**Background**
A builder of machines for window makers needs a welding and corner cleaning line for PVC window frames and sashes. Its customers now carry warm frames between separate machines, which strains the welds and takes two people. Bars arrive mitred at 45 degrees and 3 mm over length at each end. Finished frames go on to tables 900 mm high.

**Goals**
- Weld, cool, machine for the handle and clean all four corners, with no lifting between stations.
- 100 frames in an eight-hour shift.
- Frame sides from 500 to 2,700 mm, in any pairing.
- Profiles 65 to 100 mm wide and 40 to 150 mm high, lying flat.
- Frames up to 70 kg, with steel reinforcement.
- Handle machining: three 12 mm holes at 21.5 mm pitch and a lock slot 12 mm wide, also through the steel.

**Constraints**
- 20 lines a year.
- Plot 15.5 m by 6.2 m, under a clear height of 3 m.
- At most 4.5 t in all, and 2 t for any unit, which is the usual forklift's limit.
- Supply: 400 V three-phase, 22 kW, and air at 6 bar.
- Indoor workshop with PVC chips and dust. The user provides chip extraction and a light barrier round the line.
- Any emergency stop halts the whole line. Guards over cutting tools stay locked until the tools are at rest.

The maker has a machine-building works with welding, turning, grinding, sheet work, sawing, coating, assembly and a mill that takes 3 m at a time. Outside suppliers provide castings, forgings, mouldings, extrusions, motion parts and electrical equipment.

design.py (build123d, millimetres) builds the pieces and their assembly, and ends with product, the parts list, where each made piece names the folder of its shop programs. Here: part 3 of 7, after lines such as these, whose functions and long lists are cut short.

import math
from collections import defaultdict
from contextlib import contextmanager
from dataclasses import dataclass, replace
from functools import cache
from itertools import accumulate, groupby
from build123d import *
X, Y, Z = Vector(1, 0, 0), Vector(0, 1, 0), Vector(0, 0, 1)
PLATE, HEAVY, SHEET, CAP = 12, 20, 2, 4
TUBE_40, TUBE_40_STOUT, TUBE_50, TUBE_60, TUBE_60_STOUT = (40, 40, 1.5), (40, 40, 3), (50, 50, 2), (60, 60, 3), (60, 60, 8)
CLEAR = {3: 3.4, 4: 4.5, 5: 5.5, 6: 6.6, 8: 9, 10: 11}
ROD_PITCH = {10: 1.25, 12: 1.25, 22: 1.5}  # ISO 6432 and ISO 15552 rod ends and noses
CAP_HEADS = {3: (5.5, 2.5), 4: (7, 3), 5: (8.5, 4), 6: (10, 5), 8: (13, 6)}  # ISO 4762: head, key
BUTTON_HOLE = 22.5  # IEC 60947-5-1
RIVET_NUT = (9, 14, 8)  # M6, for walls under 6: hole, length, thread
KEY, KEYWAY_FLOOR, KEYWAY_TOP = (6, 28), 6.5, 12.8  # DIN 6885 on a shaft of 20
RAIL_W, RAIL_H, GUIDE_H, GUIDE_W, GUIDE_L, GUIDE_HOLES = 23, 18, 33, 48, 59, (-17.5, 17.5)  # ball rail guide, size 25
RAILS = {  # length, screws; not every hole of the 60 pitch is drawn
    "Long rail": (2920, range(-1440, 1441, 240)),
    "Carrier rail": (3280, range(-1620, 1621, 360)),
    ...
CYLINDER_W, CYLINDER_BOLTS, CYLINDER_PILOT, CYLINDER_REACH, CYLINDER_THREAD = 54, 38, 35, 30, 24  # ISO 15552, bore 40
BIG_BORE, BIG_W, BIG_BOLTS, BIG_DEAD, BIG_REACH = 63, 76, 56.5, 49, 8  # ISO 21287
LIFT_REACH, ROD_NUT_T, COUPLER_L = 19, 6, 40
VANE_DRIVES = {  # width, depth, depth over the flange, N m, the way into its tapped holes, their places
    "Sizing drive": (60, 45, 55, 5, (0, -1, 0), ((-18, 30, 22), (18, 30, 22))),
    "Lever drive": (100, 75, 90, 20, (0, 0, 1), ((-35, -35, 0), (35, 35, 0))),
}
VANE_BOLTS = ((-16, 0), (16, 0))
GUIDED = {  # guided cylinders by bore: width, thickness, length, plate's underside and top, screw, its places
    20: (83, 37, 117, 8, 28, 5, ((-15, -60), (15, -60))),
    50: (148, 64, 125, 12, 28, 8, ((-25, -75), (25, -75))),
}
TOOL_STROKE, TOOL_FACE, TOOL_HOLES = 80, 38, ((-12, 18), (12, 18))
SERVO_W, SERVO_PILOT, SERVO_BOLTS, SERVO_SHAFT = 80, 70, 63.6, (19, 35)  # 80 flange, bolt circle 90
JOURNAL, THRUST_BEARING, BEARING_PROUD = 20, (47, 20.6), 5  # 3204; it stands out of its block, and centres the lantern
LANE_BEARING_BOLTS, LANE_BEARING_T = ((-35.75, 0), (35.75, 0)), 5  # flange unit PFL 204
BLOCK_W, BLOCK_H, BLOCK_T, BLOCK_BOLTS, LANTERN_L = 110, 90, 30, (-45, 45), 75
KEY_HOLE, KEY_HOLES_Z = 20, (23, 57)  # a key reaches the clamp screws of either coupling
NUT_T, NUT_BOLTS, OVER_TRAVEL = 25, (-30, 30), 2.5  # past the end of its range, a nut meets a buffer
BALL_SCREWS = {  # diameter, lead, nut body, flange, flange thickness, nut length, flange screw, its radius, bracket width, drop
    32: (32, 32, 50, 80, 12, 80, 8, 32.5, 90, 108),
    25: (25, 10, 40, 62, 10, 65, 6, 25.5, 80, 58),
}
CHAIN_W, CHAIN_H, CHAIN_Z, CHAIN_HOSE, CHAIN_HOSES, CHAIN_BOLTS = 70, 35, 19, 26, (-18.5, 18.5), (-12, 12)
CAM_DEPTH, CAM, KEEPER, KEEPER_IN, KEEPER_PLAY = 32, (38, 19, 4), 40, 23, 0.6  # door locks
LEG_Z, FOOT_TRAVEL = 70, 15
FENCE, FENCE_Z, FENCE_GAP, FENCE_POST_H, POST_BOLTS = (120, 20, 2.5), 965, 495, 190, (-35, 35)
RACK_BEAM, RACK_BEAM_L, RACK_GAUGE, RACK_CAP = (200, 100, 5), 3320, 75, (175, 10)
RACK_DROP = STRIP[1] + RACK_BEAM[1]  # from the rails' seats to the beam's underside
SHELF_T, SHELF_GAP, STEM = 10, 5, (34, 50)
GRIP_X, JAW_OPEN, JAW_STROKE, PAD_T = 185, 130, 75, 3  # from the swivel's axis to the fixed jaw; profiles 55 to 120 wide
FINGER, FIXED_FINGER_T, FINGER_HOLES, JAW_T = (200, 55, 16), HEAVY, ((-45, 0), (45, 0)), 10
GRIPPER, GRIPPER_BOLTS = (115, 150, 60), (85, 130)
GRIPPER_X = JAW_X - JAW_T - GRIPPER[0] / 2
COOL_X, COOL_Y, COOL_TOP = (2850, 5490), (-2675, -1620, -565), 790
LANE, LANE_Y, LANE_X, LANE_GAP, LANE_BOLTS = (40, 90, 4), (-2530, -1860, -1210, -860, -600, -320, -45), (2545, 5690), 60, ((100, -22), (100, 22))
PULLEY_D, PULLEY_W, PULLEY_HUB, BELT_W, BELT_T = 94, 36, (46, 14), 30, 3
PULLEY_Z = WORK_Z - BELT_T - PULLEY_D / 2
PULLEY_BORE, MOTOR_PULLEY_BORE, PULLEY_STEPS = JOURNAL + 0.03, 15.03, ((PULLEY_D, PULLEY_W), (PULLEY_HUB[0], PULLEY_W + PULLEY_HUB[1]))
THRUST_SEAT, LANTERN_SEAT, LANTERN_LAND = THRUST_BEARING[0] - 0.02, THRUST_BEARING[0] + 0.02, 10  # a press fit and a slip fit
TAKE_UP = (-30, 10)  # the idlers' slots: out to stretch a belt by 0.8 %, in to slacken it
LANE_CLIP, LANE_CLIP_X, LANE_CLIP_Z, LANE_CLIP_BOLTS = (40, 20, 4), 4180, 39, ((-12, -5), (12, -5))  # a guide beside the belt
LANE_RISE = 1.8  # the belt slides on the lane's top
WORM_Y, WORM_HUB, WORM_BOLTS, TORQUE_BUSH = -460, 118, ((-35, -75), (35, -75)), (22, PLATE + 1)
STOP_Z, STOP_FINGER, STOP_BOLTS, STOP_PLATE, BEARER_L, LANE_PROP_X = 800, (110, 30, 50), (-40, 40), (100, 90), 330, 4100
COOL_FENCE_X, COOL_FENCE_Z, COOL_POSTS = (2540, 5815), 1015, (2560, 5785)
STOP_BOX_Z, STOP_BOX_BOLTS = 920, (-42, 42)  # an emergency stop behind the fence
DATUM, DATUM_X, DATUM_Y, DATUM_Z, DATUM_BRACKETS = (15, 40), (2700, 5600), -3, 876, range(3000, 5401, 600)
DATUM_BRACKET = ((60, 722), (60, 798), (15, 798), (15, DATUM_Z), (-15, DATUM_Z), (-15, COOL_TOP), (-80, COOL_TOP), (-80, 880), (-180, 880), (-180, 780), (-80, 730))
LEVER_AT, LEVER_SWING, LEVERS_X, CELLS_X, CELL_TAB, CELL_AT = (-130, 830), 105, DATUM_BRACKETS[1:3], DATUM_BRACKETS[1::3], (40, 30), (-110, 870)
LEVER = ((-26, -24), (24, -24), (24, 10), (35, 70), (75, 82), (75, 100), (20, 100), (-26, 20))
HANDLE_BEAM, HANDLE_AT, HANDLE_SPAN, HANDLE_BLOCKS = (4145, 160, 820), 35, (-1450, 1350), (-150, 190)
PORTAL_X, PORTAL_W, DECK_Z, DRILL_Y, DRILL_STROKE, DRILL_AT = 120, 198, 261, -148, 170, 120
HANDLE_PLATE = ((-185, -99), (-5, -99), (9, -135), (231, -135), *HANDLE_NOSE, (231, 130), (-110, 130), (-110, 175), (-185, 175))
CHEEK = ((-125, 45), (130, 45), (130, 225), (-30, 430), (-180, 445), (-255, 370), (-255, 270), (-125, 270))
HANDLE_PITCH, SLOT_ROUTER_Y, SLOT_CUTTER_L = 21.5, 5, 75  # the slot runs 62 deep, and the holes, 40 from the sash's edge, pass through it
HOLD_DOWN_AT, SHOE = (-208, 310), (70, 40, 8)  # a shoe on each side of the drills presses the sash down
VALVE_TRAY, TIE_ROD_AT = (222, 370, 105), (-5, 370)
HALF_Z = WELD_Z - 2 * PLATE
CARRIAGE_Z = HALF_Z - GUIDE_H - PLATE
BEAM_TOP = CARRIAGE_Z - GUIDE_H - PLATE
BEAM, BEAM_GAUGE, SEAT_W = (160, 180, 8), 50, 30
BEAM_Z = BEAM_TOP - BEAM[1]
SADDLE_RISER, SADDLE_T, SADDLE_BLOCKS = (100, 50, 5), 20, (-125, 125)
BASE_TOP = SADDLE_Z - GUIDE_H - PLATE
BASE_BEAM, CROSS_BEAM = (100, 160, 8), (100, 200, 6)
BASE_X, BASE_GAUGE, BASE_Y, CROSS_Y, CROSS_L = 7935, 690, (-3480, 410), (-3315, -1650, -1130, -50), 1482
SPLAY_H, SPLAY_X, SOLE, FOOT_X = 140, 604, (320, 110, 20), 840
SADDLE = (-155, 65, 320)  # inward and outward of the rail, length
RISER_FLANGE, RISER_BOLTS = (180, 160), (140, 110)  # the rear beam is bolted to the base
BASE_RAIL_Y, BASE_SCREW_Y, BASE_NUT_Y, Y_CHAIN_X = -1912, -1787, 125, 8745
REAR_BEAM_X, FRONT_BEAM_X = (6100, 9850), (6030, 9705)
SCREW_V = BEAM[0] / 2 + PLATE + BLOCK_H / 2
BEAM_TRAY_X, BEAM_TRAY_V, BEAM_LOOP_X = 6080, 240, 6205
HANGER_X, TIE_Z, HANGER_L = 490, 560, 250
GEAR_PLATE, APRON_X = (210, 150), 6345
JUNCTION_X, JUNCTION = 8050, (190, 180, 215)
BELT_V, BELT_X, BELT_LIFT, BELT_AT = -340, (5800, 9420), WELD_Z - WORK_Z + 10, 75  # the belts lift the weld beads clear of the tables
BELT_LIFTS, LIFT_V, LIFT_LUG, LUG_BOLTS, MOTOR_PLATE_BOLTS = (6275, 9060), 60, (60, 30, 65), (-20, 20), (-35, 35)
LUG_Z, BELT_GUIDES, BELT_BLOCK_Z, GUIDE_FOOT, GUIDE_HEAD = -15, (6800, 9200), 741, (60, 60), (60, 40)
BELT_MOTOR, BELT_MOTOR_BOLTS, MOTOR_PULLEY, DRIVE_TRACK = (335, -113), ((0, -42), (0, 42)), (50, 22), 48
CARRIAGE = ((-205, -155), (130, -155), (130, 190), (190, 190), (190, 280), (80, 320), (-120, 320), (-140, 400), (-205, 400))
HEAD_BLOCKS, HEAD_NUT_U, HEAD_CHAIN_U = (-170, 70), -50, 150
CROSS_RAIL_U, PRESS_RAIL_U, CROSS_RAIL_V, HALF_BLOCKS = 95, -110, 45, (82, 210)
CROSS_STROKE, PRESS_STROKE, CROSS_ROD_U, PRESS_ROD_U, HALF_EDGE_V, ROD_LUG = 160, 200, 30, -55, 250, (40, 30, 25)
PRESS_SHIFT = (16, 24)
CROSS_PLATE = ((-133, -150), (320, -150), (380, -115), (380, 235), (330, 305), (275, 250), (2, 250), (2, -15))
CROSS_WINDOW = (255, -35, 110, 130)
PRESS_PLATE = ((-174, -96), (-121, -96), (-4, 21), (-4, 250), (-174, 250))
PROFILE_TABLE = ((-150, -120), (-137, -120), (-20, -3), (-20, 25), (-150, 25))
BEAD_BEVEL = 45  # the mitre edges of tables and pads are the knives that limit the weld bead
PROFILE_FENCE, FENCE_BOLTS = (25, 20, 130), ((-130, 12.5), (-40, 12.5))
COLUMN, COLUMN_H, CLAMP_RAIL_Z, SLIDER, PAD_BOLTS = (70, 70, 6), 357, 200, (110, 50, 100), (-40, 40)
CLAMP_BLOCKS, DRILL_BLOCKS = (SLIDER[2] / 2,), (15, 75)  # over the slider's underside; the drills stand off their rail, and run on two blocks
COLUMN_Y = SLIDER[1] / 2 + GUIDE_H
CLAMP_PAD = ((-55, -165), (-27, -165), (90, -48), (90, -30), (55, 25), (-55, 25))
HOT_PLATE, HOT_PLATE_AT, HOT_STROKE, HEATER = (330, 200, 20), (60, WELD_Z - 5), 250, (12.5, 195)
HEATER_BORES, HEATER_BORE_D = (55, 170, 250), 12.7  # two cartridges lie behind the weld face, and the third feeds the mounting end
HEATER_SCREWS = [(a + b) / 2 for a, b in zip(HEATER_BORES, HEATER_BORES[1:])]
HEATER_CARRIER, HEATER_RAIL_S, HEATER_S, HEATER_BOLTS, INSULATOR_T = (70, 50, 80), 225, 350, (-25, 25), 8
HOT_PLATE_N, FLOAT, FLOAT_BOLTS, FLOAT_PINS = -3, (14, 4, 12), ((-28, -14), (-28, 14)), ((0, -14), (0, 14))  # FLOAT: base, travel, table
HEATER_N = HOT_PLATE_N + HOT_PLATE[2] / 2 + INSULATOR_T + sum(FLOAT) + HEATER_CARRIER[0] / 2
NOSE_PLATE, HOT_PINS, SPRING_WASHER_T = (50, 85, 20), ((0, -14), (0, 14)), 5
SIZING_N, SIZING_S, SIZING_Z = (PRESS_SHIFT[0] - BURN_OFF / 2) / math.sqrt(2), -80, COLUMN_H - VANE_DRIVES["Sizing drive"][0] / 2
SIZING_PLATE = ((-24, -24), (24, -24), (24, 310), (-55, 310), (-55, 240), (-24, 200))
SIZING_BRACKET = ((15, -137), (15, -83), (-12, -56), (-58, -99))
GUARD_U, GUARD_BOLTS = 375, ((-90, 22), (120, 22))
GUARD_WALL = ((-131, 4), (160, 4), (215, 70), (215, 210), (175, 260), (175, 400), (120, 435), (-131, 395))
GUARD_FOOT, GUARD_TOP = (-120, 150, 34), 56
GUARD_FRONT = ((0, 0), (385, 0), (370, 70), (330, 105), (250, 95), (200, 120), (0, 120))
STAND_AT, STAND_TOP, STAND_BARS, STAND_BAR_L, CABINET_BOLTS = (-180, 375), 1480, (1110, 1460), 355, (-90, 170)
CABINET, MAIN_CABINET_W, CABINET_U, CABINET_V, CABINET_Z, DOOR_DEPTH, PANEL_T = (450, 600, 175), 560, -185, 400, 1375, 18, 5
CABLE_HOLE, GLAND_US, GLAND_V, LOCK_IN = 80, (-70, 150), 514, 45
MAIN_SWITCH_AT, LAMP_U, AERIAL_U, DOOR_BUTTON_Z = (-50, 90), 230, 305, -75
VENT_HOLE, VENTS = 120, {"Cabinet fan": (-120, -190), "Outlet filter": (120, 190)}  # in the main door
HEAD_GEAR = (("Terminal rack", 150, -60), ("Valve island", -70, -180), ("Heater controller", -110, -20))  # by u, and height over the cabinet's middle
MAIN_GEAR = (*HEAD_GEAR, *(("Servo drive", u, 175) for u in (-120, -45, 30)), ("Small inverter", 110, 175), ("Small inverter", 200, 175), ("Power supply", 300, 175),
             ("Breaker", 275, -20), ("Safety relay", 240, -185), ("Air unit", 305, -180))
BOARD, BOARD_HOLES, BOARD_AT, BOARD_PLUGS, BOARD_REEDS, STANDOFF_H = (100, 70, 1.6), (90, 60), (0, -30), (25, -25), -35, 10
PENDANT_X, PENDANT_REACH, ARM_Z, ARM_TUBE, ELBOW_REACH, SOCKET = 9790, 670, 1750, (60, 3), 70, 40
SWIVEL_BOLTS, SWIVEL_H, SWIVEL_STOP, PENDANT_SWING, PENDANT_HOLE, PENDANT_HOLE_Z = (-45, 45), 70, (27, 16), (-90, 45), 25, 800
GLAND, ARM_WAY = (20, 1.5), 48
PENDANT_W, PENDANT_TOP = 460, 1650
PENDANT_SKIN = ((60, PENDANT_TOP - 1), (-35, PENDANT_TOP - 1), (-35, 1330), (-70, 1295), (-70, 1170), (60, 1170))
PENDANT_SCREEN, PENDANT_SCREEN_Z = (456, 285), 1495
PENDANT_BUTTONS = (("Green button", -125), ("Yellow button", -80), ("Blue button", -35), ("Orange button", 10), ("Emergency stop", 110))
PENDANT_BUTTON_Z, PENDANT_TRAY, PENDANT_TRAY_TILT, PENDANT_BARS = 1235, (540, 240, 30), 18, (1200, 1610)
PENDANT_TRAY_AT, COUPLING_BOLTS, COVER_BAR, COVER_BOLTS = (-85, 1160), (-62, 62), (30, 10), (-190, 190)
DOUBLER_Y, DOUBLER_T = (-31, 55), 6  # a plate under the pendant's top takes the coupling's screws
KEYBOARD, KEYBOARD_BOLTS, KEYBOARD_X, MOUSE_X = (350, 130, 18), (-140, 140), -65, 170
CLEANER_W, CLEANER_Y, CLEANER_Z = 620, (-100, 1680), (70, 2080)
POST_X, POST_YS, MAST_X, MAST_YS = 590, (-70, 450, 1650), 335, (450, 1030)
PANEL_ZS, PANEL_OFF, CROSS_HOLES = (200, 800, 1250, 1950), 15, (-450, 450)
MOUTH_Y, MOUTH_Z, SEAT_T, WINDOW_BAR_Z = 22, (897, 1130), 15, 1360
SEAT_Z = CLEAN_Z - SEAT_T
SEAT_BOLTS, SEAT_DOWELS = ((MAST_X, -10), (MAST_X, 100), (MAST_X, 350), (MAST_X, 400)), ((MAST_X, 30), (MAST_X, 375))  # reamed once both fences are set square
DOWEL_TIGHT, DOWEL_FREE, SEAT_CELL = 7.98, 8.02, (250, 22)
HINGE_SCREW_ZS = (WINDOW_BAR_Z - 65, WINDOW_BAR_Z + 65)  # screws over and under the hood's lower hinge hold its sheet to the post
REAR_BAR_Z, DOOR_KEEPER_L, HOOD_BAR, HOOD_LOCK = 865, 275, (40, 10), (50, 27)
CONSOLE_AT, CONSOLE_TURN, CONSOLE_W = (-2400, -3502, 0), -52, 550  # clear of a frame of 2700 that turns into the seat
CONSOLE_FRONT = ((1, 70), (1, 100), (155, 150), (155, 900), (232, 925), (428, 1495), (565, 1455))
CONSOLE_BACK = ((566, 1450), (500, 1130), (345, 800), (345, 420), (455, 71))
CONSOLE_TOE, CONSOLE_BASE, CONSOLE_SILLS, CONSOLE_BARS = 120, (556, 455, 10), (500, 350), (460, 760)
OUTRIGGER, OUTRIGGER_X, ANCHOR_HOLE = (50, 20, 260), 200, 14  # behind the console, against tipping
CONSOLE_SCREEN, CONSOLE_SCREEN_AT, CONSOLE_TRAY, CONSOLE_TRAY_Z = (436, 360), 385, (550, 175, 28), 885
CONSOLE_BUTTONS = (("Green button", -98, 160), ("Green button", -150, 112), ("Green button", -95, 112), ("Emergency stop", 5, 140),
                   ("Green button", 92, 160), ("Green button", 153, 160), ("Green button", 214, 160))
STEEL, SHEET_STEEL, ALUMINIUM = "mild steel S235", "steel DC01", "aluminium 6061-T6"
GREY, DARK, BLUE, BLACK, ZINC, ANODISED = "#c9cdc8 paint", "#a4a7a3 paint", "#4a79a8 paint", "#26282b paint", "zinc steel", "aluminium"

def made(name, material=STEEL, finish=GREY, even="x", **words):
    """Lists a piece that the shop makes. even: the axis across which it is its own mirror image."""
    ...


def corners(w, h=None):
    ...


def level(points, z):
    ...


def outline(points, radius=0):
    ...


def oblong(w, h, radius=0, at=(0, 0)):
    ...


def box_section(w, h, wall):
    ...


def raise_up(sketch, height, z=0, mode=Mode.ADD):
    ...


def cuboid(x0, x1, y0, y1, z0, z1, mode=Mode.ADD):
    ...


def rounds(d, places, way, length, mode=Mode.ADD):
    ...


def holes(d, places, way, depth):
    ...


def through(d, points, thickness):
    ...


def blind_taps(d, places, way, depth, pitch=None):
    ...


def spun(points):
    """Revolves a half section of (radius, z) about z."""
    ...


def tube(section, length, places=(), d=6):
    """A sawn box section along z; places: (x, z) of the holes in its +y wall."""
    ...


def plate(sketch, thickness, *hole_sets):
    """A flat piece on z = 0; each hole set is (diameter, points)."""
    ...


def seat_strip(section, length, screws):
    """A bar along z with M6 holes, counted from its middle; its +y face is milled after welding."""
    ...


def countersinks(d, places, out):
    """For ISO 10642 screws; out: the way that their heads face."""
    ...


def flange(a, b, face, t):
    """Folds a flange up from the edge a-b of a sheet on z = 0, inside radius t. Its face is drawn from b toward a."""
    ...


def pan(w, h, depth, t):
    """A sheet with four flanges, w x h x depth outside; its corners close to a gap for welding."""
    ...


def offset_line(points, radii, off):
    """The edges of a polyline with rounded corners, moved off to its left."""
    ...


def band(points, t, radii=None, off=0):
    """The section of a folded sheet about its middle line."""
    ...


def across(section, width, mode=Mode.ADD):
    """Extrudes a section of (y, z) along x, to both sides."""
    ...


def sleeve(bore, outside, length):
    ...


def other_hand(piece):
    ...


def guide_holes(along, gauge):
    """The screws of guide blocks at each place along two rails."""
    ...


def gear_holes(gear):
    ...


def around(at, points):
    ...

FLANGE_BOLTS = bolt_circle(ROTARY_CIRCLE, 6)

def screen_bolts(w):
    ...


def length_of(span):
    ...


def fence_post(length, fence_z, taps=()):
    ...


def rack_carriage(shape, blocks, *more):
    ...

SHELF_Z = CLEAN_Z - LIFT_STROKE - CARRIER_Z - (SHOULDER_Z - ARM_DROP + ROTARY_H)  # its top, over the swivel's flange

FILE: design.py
@made("Stem", finish=BLACK)
def make_stem():
    return sleeve(*STEM, SHELF_Z - SHELF_T - PLATE)


@made("Shelf", finish=BLACK, even="z")
def make_shelf():
    span = (GRIPPER_X - GRIPPER[0] / 2, GRIP_X + PAD_T + FIXED_FINGER_T)
    access = (CAP_HEADS[8][0] + 1, FLANGE_BOLTS)
    return plate(oblong(length_of(span), FINGER[0], 0, (sum(span) / 2, 0)), SHELF_T, (8, around((GRIPPER_X, 0), corners(*GRIPPER_BOLTS))), (STEM[0] - 4, [(0, 0)]), access)


@made("Fixed finger", finish=BLACK)
def make_fixed_finger():
    return plate(oblong(*FINGER[:2]), FIXED_FINGER_T, (14, FINGER_HOLES))  # a driver reaches the other finger's screws through it


@made("Finger", ALUMINIUM, ANODISED)
def make_finger():
    with BuildPart() as part:
        raise_up(oblong(*FINGER[:2]), FINGER[2])
        countersinks(6, level(FINGER_HOLES, FINGER[2]), Z)
    return part.part


@made("Handle carriage", finish=DARK, even="z")
def make_handle_carriage():
    return rack_carriage(HANDLE_PLATE, HANDLE_BLOCKS, (5, [(PORTAL_X + x, SLOT_ROUTER_Y - z) for x, z in GUIDED[20][6]]))

@made("Portal cheek", finish=DARK, even="z")
def make_portal_cheek():
    return plate(outline(CHEEK, 4), PLATE, (5, [(HOLD_DOWN_AT[0] + y, HOLD_DOWN_AT[1] - z) for y, z in GUIDED[20][6]]))


@made("Portal deck", finish=DARK, even="z")
def make_portal_deck():
    return plate(oblong(PORTAL_W, COLUMN[1] + PLATE, 0, (0, -PLATE / 2)), PLATE)


@made("Drill bracket", even="z")
def make_drill_bracket():
    back, front = COLUMN_Y + COLUMN[1], BIG_W / 2 + 2
    return plate(oblong(2 * front, back + front, 8, (0, (back - front) / 2)), PLATE, (22, [(0, 0)]), (CLEAR[8], corners(BIG_BOLTS)))


@made("Hold-down shoe", "acetal (POM)", "black plastic", "z")
def make_hold_down_shoe():
    w, h, t = SHOE
    return plate(oblong(w, h, 5, (0, 5 + h / 2)), t, (CLEAR[5], TOOL_HOLES))


@made("Portal tie")
def make_portal_tie():
    with BuildPart() as part:
        rounds(20, [(0, 0, 0)], Z, PORTAL_W)
    return part.part


@made("Valve tray", SHEET_STEEL, DARK)
def make_valve_tray():
    with BuildPart() as part:
        pan(*VALVE_TRAY, SHEET)
    return part.part


# ================================================================ cooling table and belt lanes
COOL_RAIL_Z, HANDLE_BEAM_Y, HANDLE_BEAM_Z = COOL_TOP - 20, HANDLE_BEAM[1] - RACK_BEAM[0] / 2, HANDLE_BEAM[2] - RACK_DROP


@made("Cooling leg")
def make_cooling_leg():
    return tube(TUBE_40, COOL_TOP - 40 - LEG_Z)


@made("Beam leg")
def make_beam_leg():
    return tube(TUBE_40, HANDLE_BEAM_Z - 2 * PLATE - LEG_Z)


@made("Cooling rail")
def make_cooling_rail():
    return tube(TUBE_40_STOUT, HANDLE_BEAM_Y - 2 * PLATE - COOL_Y[0] + 20)


@made("Cooling bar")
def make_cooling_bar():
    return tube(TUBE_40, length_of(COOL_X) - 40)


@made("Cooling brace")
def make_cooling_brace():
    return tube(TUBE_40, length_of(COOL_Y) - 40)


@made("Cooling back brace")
def make_cooling_back_brace():
    return tube(TUBE_40, HANDLE_BEAM[1] - COOL_Y[2] - 40)


@made("Cooling fence post")
def make_cooling_fence_post():
    return fence_post(COOL_FENCE_Z + FENCE[0] / 2 - HANDLE_BEAM_Z, COOL_FENCE_Z - HANDLE_BEAM_Z, [STOP_BOX_Z + z - HANDLE_BEAM_Z for z in STOP_BOX_BOLTS])


@made("Cooling fence", finish=DARK)
def make_cooling_fence():
    return tube(FENCE, length_of(COOL_FENCE_X), [(z, x - COOL_FENCE_X[0]) for x in COOL_POSTS for z in POST_BOLTS], RIVET_NUT[0])


@made("Stop bearer")
def make_stop_bearer():
    return tube(TUBE_40_STOUT, BEARER_L)


@made("Datum strip")
def make_datum_strip():
    return plate(oblong(*DATUM), length_of(DATUM_X))


@made("Datum bracket", even="z")
def make_datum_bracket():
    return plate(outline(DATUM_BRACKET), PLATE, (CLEAR[6], [(LEVER_AT[0] - y, LEVER_AT[1] + x) for x, y, _ in VANE_DRIVES["Lever drive"][5]]))


@made("Lever", finish=ZINC, even="z")
def make_lever():
    return plate(outline(LEVER, 6), PLATE, (CLEAR[6], VANE_BOLTS))


@made("Sensor tab", even="z")
def make_sensor_tab():
    return plate(oblong(*CELL_TAB), PANEL_T, (12, [(0, 0)]))


@made("Lane clip", finish=BLACK, even="z")
def make_lane_clip():
    return plate(oblong(*LANE_CLIP[:2], 3), LANE_CLIP[2], (CLEAR[4], LANE_CLIP_BOLTS))


@made("Lane foot", even="z")
def make_lane_foot():
    return plate(oblong(32, 80, 0, (0, 40)), PLATE, (8, [(0, PULLEY_Z - COOL_TOP)]))


def end_bolts(span):
    return [*LANE_BOLTS, *((span - x, z) for x, z in LANE_BOLTS)]


def lane(span, front, back=(), taps=()):
    """The bolts of each wall, (along, up) from the first pulley's axis; their heads pass through the other wall."""
    with BuildPart() as part:
        raise_up(box_section(*LANE), span - 2 * LANE_GAP)
        for side, bolts in ((-1, end_bolts(span) + front), (1, back)):
            for d, wall in ((CLEAR[8], side), (15, -side)) if bolts else ():
                holes(d, [(wall * LANE[0] / 2, z - LANE_RISE, x - LANE_GAP) for x, z in bolts], -X * wall, LANE[2] + 1)
        for x, z in taps:
            holes(4, [(-LANE[0] / 2, z - LANE_RISE, x - LANE_GAP)], X, LANE[2] + 1)
    return part.part


LANE_FEET = [(x - LANE_X[0], 0) for x in COOL_X]
REAR_LANE_FEET = [*LANE_FEET, (LANE_PROP_X - LANE_X[0], 0)]  # a third foot takes the drills' thrust
LANE_CLIP_AT = (LANE_CLIP_X - LANE_X[0], LANE_CLIP_Z)
LANE_LUGS = [(x - BELT_X[0] + off, LUG_Z) for x in BELT_LIFTS for off in LUG_BOLTS]
LANE_GUIDES = [(x - BELT_X[0] + off, LUG_Z) for x in BELT_GUIDES for off in LUG_BOLTS]
LANE_MOTOR = [(BELT_MOTOR[0] + off, 0) for off in MOTOR_PLATE_BOLTS]


@made("Cooling lane", "aluminium 6063-T6", "#eceeea paint")
def make_cooling_lane():
    return lane(length_of(LANE_X), LANE_FEET, taps=around(LANE_CLIP_AT, LANE_CLIP_BOLTS))


@made("Rear cooling lane", "aluminium 6063-T6", "#eceeea paint")
def make_rear_cooling_lane():
    return lane(length_of(LANE_X), REAR_LANE_FEET, taps=around(LANE_CLIP_AT, LANE_CLIP_BOLTS))


@made("Discharge lane right", "aluminium 6063-T6", ANODISED)
def make_discharge_lane_right():
    return lane(length_of(BELT_X), [], LANE_LUGS + LANE_GUIDES + LANE_MOTOR)


@made("Discharge lane left", "aluminium 6063-T6", ANODISED)
def make_discharge_lane_left():
    return other_hand(make_discharge_lane_right())


def end_plate(nose, shoulder, back, nose_x=0, bearing=False):
    with BuildPart() as part:
        with BuildSketch():
            Polygon((nose_x, -nose), (shoulder, -45), (back, -45), (back, 45), (shoulder, 45), (nose_x, nose), align=None)
            with Locations((nose_x, 0)):
                Circle(nose)
            if bearing:
                Circle(JOURNAL, mode=Mode.SUBTRACT)
            else:
                with Locations((sum(TAKE_UP) / 2, 0)):
                    SlotCenterToCenter(length_of(TAKE_UP), 12.6, mode=Mode.SUBTRACT)
        extrude(amount=PLATE)
        through(8, LANE_BOLTS + LANE_BEARING_BOLTS * bearing, PLATE)
    return part.part


@made("Idler plate", finish=BLACK, even="z")
def make_idler_plate():
    return end_plate(22, 45, 120, TAKE_UP[0])


@made("Drive plate", finish=BLACK, even="z")
def make_drive_plate():
    return end_plate(45, 40, 120, bearing=True)


@made("Discharge end plate", finish=BLACK, even="z")
def make_discharge_end_plate():
    return end_plate(45, 40, 135)


def turned_ring(bore, steps, edge=0.5):
    """steps: (diameter, end) from z = 0; the outer corners and the bore's mouths are chamfered."""
    r, top = bore / 2, steps[-1][1]
    side = [(steps[0][0] / 2 - edge, 0), (steps[0][0] / 2, edge)]
    for (d, end), after in zip(steps, [*steps[1:], None]):
        side += [(d / 2, end - edge), (d / 2 - edge, end)] + ([(after[0] / 2, end)] if after else [])
    spun(((r + edge, 0), *side, (r + edge, top), (r, top - edge), (r, edge)))


@made("Drive pulley", ALUMINIUM, ANODISED)
def make_drive_pulley():
    with BuildPart() as part:
        turned_ring(PULLEY_BORE, PULLEY_STEPS)
        cuboid(0, KEYWAY_TOP, -KEY[0] / 2, KEY[0] / 2, 0, PULLEY_STEPS[1][1], Mode.SUBTRACT)
        holes(6, [(0, 0, PULLEY_W + PULLEY_HUB[1] / 2)], X, PULLEY_HUB[0])
    return part.part


@made("Motor pulley", ALUMINIUM, ANODISED)
def make_motor_pulley():
    with BuildPart() as part:
        turned_ring(MOTOR_PULLEY_BORE, (MOTOR_PULLEY,))
        holes(6, [(0, -MOTOR_PULLEY[0] / 2, MOTOR_PULLEY[1] / 2)], Y, MOTOR_PULLEY[0])
    return part.part


@made("Torque plate", even="z")
def make_torque_plate():
    back = COOL_X[1] + 20 - LANE_X[1]
    return plate(outline(((back, COOL_TOP - 36 - PULLEY_Z), (55, COOL_TOP - 36 - PULLEY_Z), (55, -50), (-50, -50), (back, COOL_TOP - 4 - PULLEY_Z))), PLATE, (TORQUE_BUSH[0], WORM_BOLTS))


@made("Stop plate", even="z")
def make_stop_plate():
    w, h = STOP_PLATE
    return plate(oblong(w, h, 5, (0, COOL_TOP - STOP_Z - h / 2)), PLATE, (8, GUIDED[50][6]))


@made("Gear plate", even="z")
def make_gear_plate():
    return plate(oblong(*GEAR_PLATE, 3), PANEL_T, (4, gear_holes([("Valve island", 0, 0)])))


@made("Stop finger", finish=ZINC)
def make_stop_finger():
    w, t, h = STOP_FINGER
    with BuildPart() as part:
        raise_up(oblong(w, t), h)
        through(CLEAR[8], [(x, 0) for x in STOP_BOLTS], h)
        blind_taps(8, [(0, t / 2, h / 2)], -Y, 14)
    return part.part


@made("Motor plate", finish=BLACK, even="z")
def make_motor_plate():
    drop, under, over = -BELT_MOTOR[1], 55, 13
    shape = oblong(2 * under, under + drop + over, 25, (0, (drop + over - under) / 2))
    return plate(shape, PLATE, (20, [(0, 0)]), (CLEAR[6], BELT_MOTOR_BOLTS), (8, [(x, drop) for x in MOTOR_PLATE_BOLTS]))


# Each discharge lane runs up and down on two ball rails, which take its tilt from the lift cylinders' rods
GUIDE_V = (BELT_V + LANE[0] / 2 + PLATE, -BEAM[0] / 2 - GUIDE_H - PLATE)


@made("Guide foot", even="z")
def make_guide_foot():
    return plate(oblong(*GUIDE_FOOT, 4), PLATE, (CLEAR[6], [(x, 0) for x in GUIDE_HOLES]))


@made("Guide web", even="z")
def make_guide_web():
    (lane_v, beam_v), head, foot, lane_z = GUIDE_V, GUIDE_HEAD[1] / 2, GUIDE_FOOT[1] / 2, PULLEY_Z + LUG_Z
    return plate(outline(((lane_v, lane_z - head), (beam_v, BELT_BLOCK_Z - foot), (beam_v, BELT_BLOCK_Z + foot), (lane_v, lane_z + head))), PLATE)


@made("Guide head", even="z")
def make_guide_head():
    return plate(oblong(*GUIDE_HEAD, 4), PLATE, (8, [(x, 0) for x in LUG_BOLTS]))


@made("Lift lug", ALUMINIUM, ANODISED)
def make_lift_lug():
    w, h, length = LIFT_LUG
    with BuildPart() as part:
        raise_up(oblong(w, h), length)
        blind_taps(8, [(x, 0, 0) for x in LUG_BOLTS], Z, 18)
        holes(12, [(0, -h / 2, LIFT_V - LANE[0] / 2)], Y, h)
    return part.part


def cylinder_seat(*places):
    return (CYLINDER_PILOT + 0.5, places), (CLEAR[6], [p for at in places for p in around(at, corners(CYLINDER_BOLTS))])


@made("Lift arm", even="z")
def make_lift_arm():
    reach = -BELT_V - LIFT_V - BEAM[0] / 2
    return plate(oblong(70, reach + 32, 0, (0, reach / 2 - 16)), PLATE, *cylinder_seat((0, 0)))


# ================================================================ welder base and beams
@made("Base beam")
def make_base_beam():
    return tube(BASE_BEAM, length_of(BASE_Y) - 2 * CAP)


@made("Cross beam")
def make_cross_beam():
    return tube(CROSS_BEAM, CROSS_L)


@made("Rear cross beam")
def make_rear_cross_beam():
    return tube(CROSS_BEAM, CROSS_L, [(0, CROSS_L / 2 + JUNCTION_X - BASE_X + side * (JUNCTION[0] / 2 + 13)) for side in (-1, 1)])


@made("Splayed leg")
def make_splayed_leg():
    length, over = SPLAY_H * math.sqrt(2), CROSS_BEAM[1]
    with BuildPart() as part:
        raise_up(box_section(*CROSS_BEAM), length + 2 * over, -over)
        across(outline(((-over, -over), (over, over), (over, length + over), (-over, length - over))), over, Mode.INTERSECT)
    return part.part


@made("Sole plate", even="z")
def make_sole_plate():
    return plate(oblong(*SOLE[:2], 10), SOLE[2], (20, [(FOOT_X - SPLAY_X - SPLAY_H, 0)]))


def end_cap(section):
    return plate(oblong(*section[:2], 2 * section[2]), CAP)


@made("Base beam cap", even="z")
def make_base_beam_cap():
    return end_cap(BASE_BEAM)


@made("Cross beam cap", even="z")
def make_cross_beam_cap():
    return end_cap(CROSS_BEAM)


@made("Beam cap", even="z")
def make_beam_cap():
    return end_cap(BEAM)


@made("Rail seat")
def make_rail_seat():
    return seat_strip((SEAT_W, PLATE), *RAILS["Long rail"])


@made("Block pad", even="z")
def make_block_pad():
    return plate(oblong(50, BLOCK_W + 6, 4), PLATE, (8, [(0, y) for y in BLOCK_BOLTS]))


@made("Swivel pad", even="z")
def make_swivel_pad():
    return plate(oblong(100, 124, 8), PLATE, (8, [(0, y) for y in SWIVEL_BOLTS]), (PENDANT_HOLE, [(0, 0)]))


@made("Apron", even="z")
def make_apron():
    return plate(oblong(*GEAR_PLATE, 3), PANEL_T)


@made("Beam riser")
def make_beam_riser():
    return tube(BASE_BEAM, BEAM_Z - HEAVY - PLATE - BASE_TOP)


@made("Riser flange", even="z")
def make_riser_flange():
    return plate(oblong(*RISER_FLANGE, 8), PLATE, (CLEAR[8], corners(*RISER_BOLTS)))


@made("Beam flange", even="z")
def make_beam_flange():
    return plate(oblong(*RISER_FLANGE, 8), HEAVY, (8, corners(*RISER_BOLTS)))


def beam_tube(span, inner):
    """inner: the side, along x, that carries the belt's rails."""
    raise_up(box_section(*BEAM), length_of(span) - 2 * CAP)
    holes(6, [(inner * BEAM[0] / 2, y, x - span[0] - CAP) for x in BELT_GUIDES for y in RAILS["Belt rail"][1]], -X * inner, BEAM[2] + 1)


@made("Rear beam")
def make_rear_beam():
    along = PENDANT_X - REAR_BEAM_X[0] - CAP
    with BuildPart() as part:
        beam_tube(REAR_BEAM_X, -1)
        holes(PENDANT_HOLE, [(0, BEAM[1] / 2, along)], -Y, BEAM[2] + 1)  # the pendant's cable
        holes(GLAND[0], [(BEAM[0] / 2, PENDANT_HOLE_Z - BEAM_Z - BEAM[1] / 2, along)], -X, BEAM[2] + 2)
    return part.part


@made("Front beam")
def make_front_beam():
    with BuildPart() as part:
        beam_tube(FRONT_BEAM_X, 1)
    return part.part


BASE_NUT_X = -BASE_BEAM[0] / 2 - PLATE - BLOCK_H / 2
SADDLE_HOLES = [(x, y) for x in GUIDE_HOLES for y in SADDLE_BLOCKS]
SADDLE_NUT = [(BASE_NUT_X + x, BASE_NUT_Y) for x in NUT_BOLTS]


@made("Saddle", even="z")
def make_saddle():
    inner, outer, length = SADDLE
    return plate(oblong(outer - inner, length, 12, ((inner + outer) / 2, 0)), SADDLE_T, (CLEAR[6], SADDLE_HOLES), (CLEAR[8], SADDLE_NUT))


@made("Saddle riser")
def make_saddle_riser():
    return tube(SADDLE_RISER, BEAM[0])


@made("Hanger")
def make_hanger():
    return tube(TUBE_60, HANGER_L)


@made("Tie tube")
def make_tie_tube():
    return tube(TUBE_50, 2 * HANGER_X - TUBE_60[0])


@made("Head seat")
def make_head_seat():
    with BuildPart() as part:
        raise_up(oblong(50, GUIDE_H + PLATE), BEAM[0])
        blind_taps(6, [(0, (GUIDE_H + PLATE) / 2, BEAM[0] / 2 + v) for _, v in guide_holes([0], BEAM_GAUGE)], -Y, 11)
    return part.part


# ================================================================ ball screw axes
def seat_bore(d, z, depth):
    """A bore from a top face at z, with its lead-in."""
    spun_cut = ((0, z - depth), (d / 2, z - depth), (d / 2, z - 0.6), (d / 2 + 0.6, z), (0, z))
    revolve(Plane.XZ * outline(spun_cut), Axis.Z, mode=Mode.SUBTRACT)


@made("Bearing block", ALUMINIUM, ANODISED)
def make_bearing_block():
    with BuildPart() as part:
        raise_up(oblong(BLOCK_W, BLOCK_H), BLOCK_T)
        through(THRUST_BEARING[0] - 6, [(0, 0)], BLOCK_T)
        seat_bore(THRUST_SEAT, BLOCK_T, THRUST_BEARING[1] - BEARING_PROUD)
        through(6, corners(SERVO_BOLTS), BLOCK_T)
        holes(CLEAR[8], [(x, -BLOCK_H / 2, BLOCK_T / 2) for x in BLOCK_BOLTS], Y, BLOCK_H)
    return part.part


@made("Lantern", ALUMINIUM, ANODISED)
def make_lantern():
    with BuildPart() as part:
        raise_up(oblong(SERVO_W, SERVO_W), LANTERN_L)
        through(LANTERN_SEAT, [(0, 0)], LANTERN_L)
        seat_bore(SERVO_PILOT, LANTERN_L, LANTERN_L - LANTERN_LAND)
        through(7, corners(SERVO_BOLTS), LANTERN_L)
        holes(KEY_HOLE, [(0, 0, z) for z in KEY_HOLES_Z], Y, SERVO_W)  # for the coupling's clamp screws
    return part.part


def nut_bracket(size):
    _, _, body, rim, _, _, screw, radius, w, drop = BALL_SCREWS[size]
    high = round(drop + rim / 2, -1)
    with BuildPart() as part:
        raise_up(oblong(w, high, 0, (0, drop - high / 2)), NUT_T)
        seat_bore(body, NUT_T, NUT_T)
        through(screw, [(-radius, 0), (radius, 0)], NUT_T)
        blind_taps(8, [(x, drop, NUT_T / 2) for x in NUT_BOLTS], -Y, 21)
    return part.part


@made("Nut bracket 32", ALUMINIUM, ANODISED)
def make_nut_bracket_32():
    return nut_bracket(32)


@made("Nut bracket 25", ALUMINIUM, ANODISED)
def make_nut_bracket_25():
    return nut_bracket(25)


# ================================================================ welding heads
MITRE, OFF_MITRE = Vector(1, 1, 0).normalized(), Vector(1, -1, 0).normalized()
HEAD_NUT = [(HEAD_NUT_U, SCREW_V + v) for v in NUT_BOLTS]
CYLINDER_V = HALF_EDGE_V + ROD_LUG[2] + ROD_NUT_T + CYLINDER_REACH
GUARD_HOLES = [(GUARD_U - inward, v) for v, inward in GUARD_BOLTS]


def on_mitre(places):
    """From (along, off) the mitre line to a head's (u, v)."""
    return [tuple(MITRE * s + OFF_MITRE * n)[:2] for s, n in places]


def half_holes(u):
    return [(u + off, v) for off in GUIDE_HOLES for v in HALF_BLOCKS]


@made("Head carriage", even="z")
def make_head_carriage():
    rails = [(u, CROSS_RAIL_V + v) for u in (CROSS_RAIL_U, PRESS_RAIL_U) for v in RAILS["Cross rail"][1]]
    return plate(outline(CARRIAGE, 8), PLATE, (CLEAR[6], guide_holes(HEAD_BLOCKS, BEAM_GAUGE)), (CLEAR[8], HEAD_NUT), (6, rails + [(HEAD_CHAIN_U, BEAM_TRAY_V + v) for v in CHAIN_BOLTS]))


@made("Cylinder bracket", even="z")
def make_cylinder_bracket():
    low = CARRIAGE_Z + PLATE - HALF_Z
    return plate(outline(((PRESS_ROD_U - 36, low), (CROSS_ROD_U + 36, low), (CROSS_ROD_U + 36, 33), (PRESS_ROD_U - 36, 33))), PLATE, *cylinder_seat((PRESS_ROD_U, 0), (CROSS_ROD_U, 0)))


@made("Rod lug", finish=DARK, female={12: ROD_PITCH[12]})
def make_rod_lug():
    return plate(oblong(*ROD_LUG[:2]), ROD_LUG[2], (12, [(0, 0)]))


@made("Cross plate", finish=DARK, even="z")
def make_cross_plate():
    rail_taps = on_mitre((HEATER_RAIL_S + s, HEATER_N) for s in RAILS["Heater rail"][1])
    with BuildPart() as part:
        raise_up(outline(CROSS_PLATE, 3), PLATE)
        raise_up(oblong(*CROSS_WINDOW[2:], 20, CROSS_WINDOW[:2]), PLATE, mode=Mode.SUBTRACT)
        through(CLEAR[6], half_holes(CROSS_RAIL_U), PLATE)
        through(6, rail_taps + GUARD_HOLES + [(v, u) for u, v in FENCE_BOLTS], PLATE)
    return part.part


@made("Press plate", finish=DARK, even="z")
def make_press_plate():
    return plate(outline(PRESS_PLATE, 3), PLATE, (CLEAR[6], half_holes(PRESS_RAIL_U)), (6, around(PRESS_SHIFT, FENCE_BOLTS)))


def bead_edge(shape, z):
    """Bevels a plate's mitre, from its second corner to its third, to an edge on the face at z."""
    run = PLATE / math.tan(math.radians(BEAD_BEVEL))
    section = Plane(Vector(*shape[1]), Z.cross(MITRE), MITRE) * outline(((0, z), (0, PLATE - z), (run, PLATE - z)))
    extrude(section, 300, both=True, mode=Mode.SUBTRACT)


@made("Profile table right", "steel C45", "nickel")
def make_profile_table_right():
    with BuildPart() as part:
        raise_up(outline(PROFILE_TABLE, 2), PLATE)
        bead_edge(PROFILE_TABLE, PLATE)
        through(CLEAR[6], FENCE_BOLTS, PLATE)
    return part.part


@made("Profile table left", "steel C45", "nickel")
def make_profile_table_left():
    return other_hand(make_profile_table_right())


@made("Profile fence", finish="nickel")
def make_profile_fence():
    w, h, length = PROFILE_FENCE
    with BuildPart() as part:
        raise_up(oblong(w, h), length)
        holes(CLEAR[6], [(0, -h / 2, u - PROFILE_TABLE[0][0]) for u, _ in FENCE_BOLTS], Y, h)
    return part.part


@made("Clamp column", finish=BLACK)
def make_clamp_column():
    return tube(COLUMN, COLUMN_H, [(0, CLAMP_RAIL_Z + z) for z in RAILS["Clamp rail"][1]])


@made("Clamp bracket", even="z")
def make_clamp_bracket():
    back = COLUMN_Y + COLUMN[1]
    return plate(oblong(COLUMN[0], back + 30, 8, (0, back / 2 - 15)), PLATE, *cylinder_seat((0, 0)))


@made("Clamp slider", ALUMINIUM, ANODISED)
def make_clamp_slider():
    w, t, h = SLIDER
    with BuildPart() as part:
        raise_up(oblong(w, t), h)
        holes(CLEAR[6], [(x, -t / 2, z) for z in CLAMP_BLOCKS + DRILL_BLOCKS for x in GUIDE_HOLES], Y, t)
        blind_taps(12, [(0, 0, h)], -Z, CYLINDER_THREAD + 3, ROD_PITCH[12])
        blind_taps(6, [(x, 0, 0) for x in PAD_BOLTS], Z, 17)
    return part.part


@made("Clamp pad right", "steel C45", "nickel")
def make_clamp_pad_right():
    with BuildPart() as part:
        raise_up(outline(CLAMP_PAD, 3), PLATE)
        bead_edge(CLAMP_PAD, 0)
        with Locations(*[Plane((x, 0, 0), z_dir=-Z) for x in PAD_BOLTS]):
            CounterSinkHole(CLEAR[6] / 2, 6.75, counter_sink_angle=90)
    return part.part


@made("Clamp pad left", "steel C45", "nickel")
def make_clamp_pad_left():
    return other_hand(make_clamp_pad_right())


HEATER_Z = HALF_Z + PLATE + GUIDE_H + HEATER_CARRIER[1] / 2


@made("Hot plate", ALUMINIUM, "#5a3416 paint", even="z")
def make_hot_plate():
    (length, h, t), mount = HOT_PLATE, (HEATER_S - HOT_PLATE_AT[0], HEATER_Z - HOT_PLATE_AT[1])
    with BuildPart() as part:
        cuboid(0, length, 0, h, 0, t)
        holes(HEATER_BORE_D, [(x, h, t / 2) for x in HEATER_BORES], -Y, h)
        blind_taps(5, [(x, h, t / 2) for x in HEATER_SCREWS], -Y, 10)
        through(CLEAR[6], around(mount, [(s, 0) for s in HEATER_BOLTS]), t)
        through(5.1, around(mount, HOT_PINS), t)  # dowels carry it, so that it can grow under its sprung screws
    return part.part


@made("Heater carrier", ALUMINIUM, ANODISED, even="y")
def make_heater_carrier():
    w, h, length = HEATER_CARRIER
    with BuildPart() as part:
        raise_up(oblong(w, h), length)
        holes(CLEAR[6], [(x, -h / 2, length / 2) for x in GUIDE_HOLES], Y, h)
        holes(CLEAR[6], [(-w / 2, y, length / 2 + s) for s, y in FLOAT_BOLTS], X, w)
        blind_taps(10, [(0, 0, length)], -Z, 25, ROD_PITCH[10])
    return part.part


@made("Nose plate", finish=DARK, even="z")
def make_nose_plate():
    w, h, t = NOSE_PLATE
    return plate(oblong(w, h, 0, (0, h / 2)), t, (22, [(0, HEATER_Z - HALF_Z - PLATE)]))


SIZING_DRIVE_N = SIZING_N + VANE_DRIVES["Sizing drive"][2]
SIZING_BOLTS, SIZING_PORT = [(SIZING_S + s, SIZING_DRIVE_N - n) for s, _, n in VANE_DRIVES["Sizing drive"][5]], (SIZING_S, SIZING_DRIVE_N - 9)


@made("Sizing bracket", even="z")
def make_sizing_bracket():
    return plate(outline(SIZING_BRACKET), PLATE, (CLEAR[6], on_mitre(SIZING_BOLTS)), (13, on_mitre([SIZING_PORT])))


@made("Sizing plate", finish="nickel", even="z")
def make_sizing_plate():
    return plate(outline(SIZING_PLATE, 8), PLATE, (CLEAR[6], VANE_BOLTS))

@made("Guard right", SHEET_STEEL, BLUE)
def make_guard_right():
    (front, low), peak, top = GUARD_WALL[0], GUARD_WALL[-2], GUARD_WALL[-1]
    start, end, foot_w = GUARD_FOOT
    with BuildPart() as part:
        raise_up(outline(GUARD_WALL), SHEET)
        flange((start, low), (end, low), oblong(end - start, foot_w, 0, ((end - start) / 2, foot_w / 2)), SHEET)
        flange(top, (front, top[1] - GUARD_FRONT[1][0]), outline(GUARD_FRONT), SHEET)
        flange(peak, top, outline(((0, 0), (math.dist(peak, top), 0), (math.dist(peak, top), GUARD_TOP), (0, GUARD_TOP))), SHEET)
        holes(CLEAR[6], [(v, 0, inward) for v, inward in GUARD_BOLTS], Y, SHEET)
    return part.part


@made("Guard left", SHEET_STEEL, BLUE)
def make_guard_left():
    return other_hand(make_guard_right())


@made("Stand post")
def make_stand_post():
    return tube(TUBE_50, STAND_TOP - CARRIAGE_Z - PLATE)


@made("Stand bar")
def make_stand_bar():
    return tube(TUBE_40_STOUT, STAND_BAR_L, [(0, u - STAND_AT[0] - TUBE_50[0] / 2) for u in CABINET_BOLTS], RIVET_NUT[0])


def in_cabinet(w, u):
    """A cabinet's own x points inward along the beam."""
    return CABINET_U + w / 2 - u


def cabinet_bolts(w):
    return [(in_cabinet(w, u), z - CABINET_Z) for u in CABINET_BOLTS for z in STAND_BARS]


def cabinet_gear(w, gear):
    return [(name, in_cabinet(w, u), y) for name, u, y in gear]


def glands(w):
    return [(in_cabinet(w, u), -CABINET[1] / 2, GLAND_V - CABINET_V) for u in GLAND_US]


def board_posts(w):
    return around((in_cabinet(w, BOARD_AT[0]), BOARD_AT[1]), corners(*BOARD_HOLES))


def cabinet_shell(w):
    pan(w, *CABINET[1:], SHEET)
    through(CLEAR[6], cabinet_bolts(w), SHEET)
    holes(CABLE_HOLE, glands(w), Y, SHEET)


ROOF_DEPTH = 80
MAIN_ROOF = [(in_cabinet(MAIN_CABINET_W, u), CABINET[1] / 2, ROOF_DEPTH) for u in (LAMP_U, AERIAL_U)]
MAIN_SWITCH = (-MAIN_CABINET_W / 2, *MAIN_SWITCH_AT)


@made("Head cabinet", SHEET_STEEL, DARK)
def make_head_cabinet():
    with BuildPart() as part:
        cabinet_shell(CABINET[0])
    return part.part


@made("Main cabinet", SHEET_STEEL, DARK)
def make_main_cabinet():
    with BuildPart() as part:
        cabinet_shell(MAIN_CABINET_W)
        holes(BUTTON_HOLE, MAIN_ROOF, -Y, SHEET)
        holes(BUTTON_HOLE, [MAIN_SWITCH], X, SHEET)
    return part.part


def cabinet_door(w, buttons=(), vents=()):
    with BuildPart() as part:
        pan(w, CABINET[1], DOOR_DEPTH, SHEET)
        through(BUTTON_HOLE, [(w / 2 - LOCK_IN, z) for z in (0, *buttons)], SHEET)
        for at in vents:
            vent_opening(at, VENT_HOLE)
    return part.part


def vent_opening(at, size):
    raise_up(oblong(size, size, 1, at), SHEET, mode=Mode.SUBTRACT)
    through(CLEAR[6], around(at, screen_bolts(size + 48)), SHEET)


@made("Head door", SHEET_STEEL, "#5685b8 paint", even="y")
def make_head_door():
    return cabinet_door(CABINET[0])


@made("Front head door", SHEET_STEEL, "#5685b8 paint")
def make_front_head_door():
    return cabinet_door(CABINET[0], buttons=[DOOR_BUTTON_Z])


@made("Main door", SHEET_STEEL, "#5685b8 paint")
def make_main_door():
    return cabinet_door(MAIN_CABINET_W, vents=VENTS.values())


@made("Keeper", even="z")
def make_keeper():
    return plate(oblong(KEEPER_IN - SHEET, KEEPER, 0, ((KEEPER_IN - SHEET) / 2, 0)), PANEL_T)


def gear_panel(w, gear):
    return plate(oblong(w - 50, CABINET[1] - 30, 8), PANEL_T, (CLEAR[6], cabinet_bolts(w)), (4, gear_holes(cabinet_gear(w, gear))), (3, board_posts(w)))


@made("Head panel", finish=ZINC, even="z")
def make_head_panel():
    return gear_panel(CABINET[0], HEAD_GEAR)


@made("Main panel", finish=ZINC, even="z")
def make_main_panel():
    return gear_panel(MAIN_CABINET_W, MAIN_GEAR)


@made("Head board", "FR4", "#1d6b3a plastic")
def make_head_board():
    """Interface of one head: fuse, reed switch inputs and the heater relay's driver."""
    return plate(oblong(*BOARD[:2]), BOARD[2], (3.2, corners(*BOARD_HOLES)))


# ================================================================ pendant and console
@made("Pendant post")
def make_pendant_post():
    return sleeve(ARM_TUBE[0] - 2 * ARM_TUBE[1], ARM_TUBE[0], ARM_Z - (ELBOW_REACH - SOCKET + 8) - (BEAM_TOP + PLATE + SWIVEL_H - SOCKET))


@made("Pendant arm")
def make_pendant_arm():
    return sleeve(ARM_TUBE[0] - 2 * ARM_TUBE[1], ARM_TUBE[0], PENDANT_REACH - 2 * (ELBOW_REACH - SOCKET + 8))


def screen_opening(face, size):
    """face: a plane on the sheet's outside, at the screen's middle."""
    extrude(face * oblong(size[0] - 60, size[1] - 40, 3), -SHEET, mode=Mode.SUBTRACT)
    holes(CLEAR[6], [face.from_local_coords(p) for p in screen_bolts(size[0])], -face.z_dir, SHEET)


PENDANT_FACE = Plane((0, PENDANT_SKIN[1][0] - SHEET / 2, PENDANT_SCREEN_Z), X, -Y)
PENDANT_KEYS = [(x, PENDANT_SKIN[3][0] - SHEET / 2, PENDANT_BUTTON_Z) for _, x in PENDANT_BUTTONS]
PENDANT_SLOPE = Vector(0, math.cos(math.radians(PENDANT_TRAY_TILT)), math.sin(math.radians(PENDANT_TRAY_TILT)))


@made("Pendant skin", SHEET_STEEL)
def make_pendant_skin():
    with BuildPart() as part:
        across(band(PENDANT_SKIN, SHEET), PENDANT_W - 2 * SHEET)
        screen_opening(PENDANT_FACE, PENDANT_SCREEN)
        holes(BUTTON_HOLE, PENDANT_KEYS, Y, SHEET)
        holes(ARM_WAY + 2, [(0, 0, PENDANT_TOP)], -Z, SHEET)  # the coupling's bore covers this edge
        holes(CLEAR[6], [(x, 0, PENDANT_TOP) for x in COUPLING_BOLTS], -Z, SHEET)
    return part.part


@made("Pendant doubler", even="z")
def make_pendant_doubler():
    shape = oblong(PENDANT_W - 2 * SHEET, length_of(DOUBLER_Y), 0, (0, sum(DOUBLER_Y) / 2))
    return plate(shape, DOUBLER_T, (ARM_WAY + 2, [(0, 0)]), (CLEAR[6], [(x, 0) for x in COUPLING_BOLTS]))


@made("Pendant side", SHEET_STEEL, even="z")
def make_pendant_side():
    back, seat = PENDANT_SKIN[0][0], Vector(0, *PENDANT_TRAY_AT)
    near, far = seat + PENDANT_SLOPE * 14, seat - PENDANT_SLOPE * 200
    front = [(y - SHEET / 2, z + SHEET / 2) for y, z in PENDANT_SKIN[1:4]]
    return plate(outline(((back, PENDANT_TOP), *front, (near.Y, near.Z), (far.Y, far.Z), (far.Y + 5, far.Z - 15), (back, seat.Z - 10))), SHEET)


@made("Pendant back", SHEET_STEEL, even="z")
def make_pendant_back():
    low = PENDANT_SKIN[-1][1] - SHEET / 2
    return plate(oblong(PENDANT_W, PENDANT_TOP - low, 4, (0, (PENDANT_TOP + low) / 2)), SHEET, (CLEAR[6], [(x, z) for x in COVER_BOLTS for z in PENDANT_BARS]))


def cover_bar(width):
    w, t = COVER_BAR
    with BuildPart() as part:
        raise_up(oblong(w, t), width - 2 * SHEET)
        holes(6, [(0, -t / 2, width / 2 - SHEET + x) for x in COVER_BOLTS], Y, t)
    return part.part


@made("Pendant bar")
def make_pendant_bar():
    return cover_bar(PENDANT_W)


@made("Console bar")
def make_console_bar():
    return cover_bar(CONSOLE_W)


DESK_BOLTS = [(KEYBOARD_X + x, 0) for x in KEYBOARD_BOLTS] + [(MOUSE_X, 0)]


def keyboard_tray(size):
    with BuildPart() as part:
        pan(*size, SHEET)
        through(CLEAR[6], DESK_BOLTS, SHEET)
    return part.part


@made("Pendant tray", SHEET_STEEL)
def make_pendant_tray():
    return keyboard_tray(PENDANT_TRAY)


@made("Console tray", SHEET_STEEL)
def make_console_tray():
    return keyboard_tray(CONSOLE_TRAY)


CONSOLE_RADII = [1.5 * SHEET, CONSOLE_TOE, *[1.5 * SHEET] * 3]
CONSOLE_NORMAL = X.cross(Vector(0, *CONSOLE_FRONT[5]) - Vector(0, *CONSOLE_FRONT[4])).normalized()
CONSOLE_FACE = Plane(Vector(0, *CONSOLE_FRONT[4]) + CONSOLE_NORMAL * SHEET / 2, X, CONSOLE_NORMAL)
CONSOLE_BACK_Y, CONSOLE_CABLE_Z = CONSOLE_BACK[2][0] + SHEET / 2, sum(CONSOLE_BARS) / 2


@made("Console front", SHEET_STEEL)
def make_console_front():
    with BuildPart() as part:
        across(band(CONSOLE_FRONT, SHEET, CONSOLE_RADII), CONSOLE_W - 2 * SHEET)
        screen_opening(CONSOLE_FACE.shift_origin(CONSOLE_FACE.from_local_coords((0, CONSOLE_SCREEN_AT))), CONSOLE_SCREEN)
        holes(BUTTON_HOLE, [CONSOLE_FACE.from_local_coords((x, y)) for _, x, y in CONSOLE_BUTTONS], -CONSOLE_NORMAL, SHEET)
    return part.part


@made("Console back", SHEET_STEEL)
def make_console_back():
    with BuildPart() as part:
        across(band(CONSOLE_BACK, SHEET), CONSOLE_W - 2 * SHEET - 2)
        holes(CLEAR[6], [(x, CONSOLE_BACK_Y, z) for x in COVER_BOLTS for z in CONSOLE_BARS], -Y, SHEET)
        holes(CABLE_HOLE, [(0, CONSOLE_BACK_Y, CONSOLE_CABLE_Z)], -Y, SHEET)
    return part.part


@made("Console side", SHEET_STEEL, even="z")
def make_console_side():
    front = offset_line(CONSOLE_FRONT, CONSOLE_RADII, SHEET / 2)
    back = [(y + SHEET, z) for y, z in CONSOLE_BACK[1:-1]] + [(CONSOLE_BASE[1], LEG_Z)]
    with BuildPart() as part:
        with BuildSketch():
            with BuildLine():
                add(front)
                Polyline(front[-1] @ 1, *back, front[0] @ 0)
            make_face()
        extrude(amount=SHEET, dir=Z)
    return part.part


@made("Console base", even="z")
def make_console_base():
    return plate(oblong(*CONSOLE_BASE[:2], 3, (0, CONSOLE_BASE[1] / 2)), CONSOLE_BASE[2])


@made("Console sill", finish=BLACK)
def make_console_sill():
    return tube(TUBE_60, CONSOLE_SILLS[0])


@made("Outrigger", finish=BLACK)
def make_outrigger():
    w, t, length = OUTRIGGER
    with BuildPart() as part:
        raise_up(oblong(w, t), length)
        holes(ANCHOR_HOLE, [(0, -t / 2, length - w / 2)], Y, t)
    return part.part


# ================================================================ cleaner: frame and cabinet
FRAME_Z = (CLEANER_Z[0] + 60, CLEANER_Z[1] - 60)
CROSS_HALF = POST_X - 30


def frame_post(low, high, screws=PANEL_ZS):
    return tube(TUBE_60, high - low, [(x, z - low) for x in (-PANEL_OFF, PANEL_OFF) for z in screws if low < z < high], RIVET_NUT[0])


@made("Frame rail", finish=DARK)
def make_frame_rail():
    return tube(TUBE_60, length_of(CLEANER_Y), [(0, y - CLEANER_Y[0]) for y in POST_YS], 14)  # the feet's studs pass these holes


@made("Frame cross tube", finish=DARK)
def make_frame_cross_tube():
    return tube(TUBE_60, 2 * CROSS_HALF, [(0, CROSS_HALF + x) for x in CROSS_HOLES], RIVET_NUT[0])


@made("Frame post", finish=DARK)
def make_frame_post():
    return frame_post(*FRAME_Z)


@made("Lower front post", finish=DARK)
def make_lower_front_post():
    return frame_post(FRAME_Z[0], SEAT_Z)


@made("Upper front post", finish=DARK)
def make_upper_front_post():
    return frame_post(MOUTH_Z[1], FRAME_Z[1], PANEL_ZS + HINGE_SCREW_ZS)


@made("Door sill", finish=DARK)
def make_door_sill():
    return tube(TUBE_60, POST_YS[2] - POST_YS[1] - 60)


@made("Seat bearer", finish=DARK)
def make_seat_bearer():
    start = POST_YS[0] + 30
    with BuildPart() as part:
        raise_up(box_section(*TUBE_60_STOUT), MAST_YS[0] - 30 - start)
        for d, places in ((8, SEAT_BOLTS), (DOWEL_TIGHT, SEAT_DOWELS)):
            holes(d, [(0, 30, y - start) for _, y in places], -Y, TUBE_60_STOUT[2] + 1)
    return part.part


@made("Door keeper", finish=DARK)
def make_door_keeper():
    return plate(oblong(*COVER_BAR), DOOR_KEEPER_L)


@made("Hood bar", finish=BLUE)
def make_hood_bar():
    return plate(oblong(*HOOD_BAR), 2 * CLEANER_W)


FRONT_SHEET_BOLTS = [(y, z) for y, zs in ((POST_YS[0] + PANEL_OFF, PANEL_ZS + HINGE_SCREW_ZS), (POST_YS[1] - PANEL_OFF, PANEL_ZS)) for z in zs]
LEFT_SHEET_BOLTS = [(y, z) for y in (POST_YS[1] + PANEL_OFF, POST_YS[2] + PANEL_OFF) for z in PANEL_ZS]
RIGHT_SHEET_BOLTS = [(y, z) for y, z in LEFT_SHEET_BOLTS if z < MOUTH_Z[0]]
REAR_SHEET_BOLTS = [(x, z) for z in (FRAME_Z[0] - 30, REAR_BAR_Z, FRAME_Z[1] + 30) for x in CROSS_HOLES]
SKIRT_BOLTS = [(x, z) for z in (FRAME_Z[0] - 30, SEAT_Z - 30) for x in CROSS_HOLES]
ROOF_BOLTS = [(x, y) for y in (POST_YS[0], *MAST_YS) for x in CROSS_HOLES]


def panel(xs, ys, bolts, *more):
    return plate(oblong(length_of(xs), length_of(ys), 2, (sum(xs) / 2, sum(ys) / 2)), SHEET, (CLEAR[6], bolts), *more)
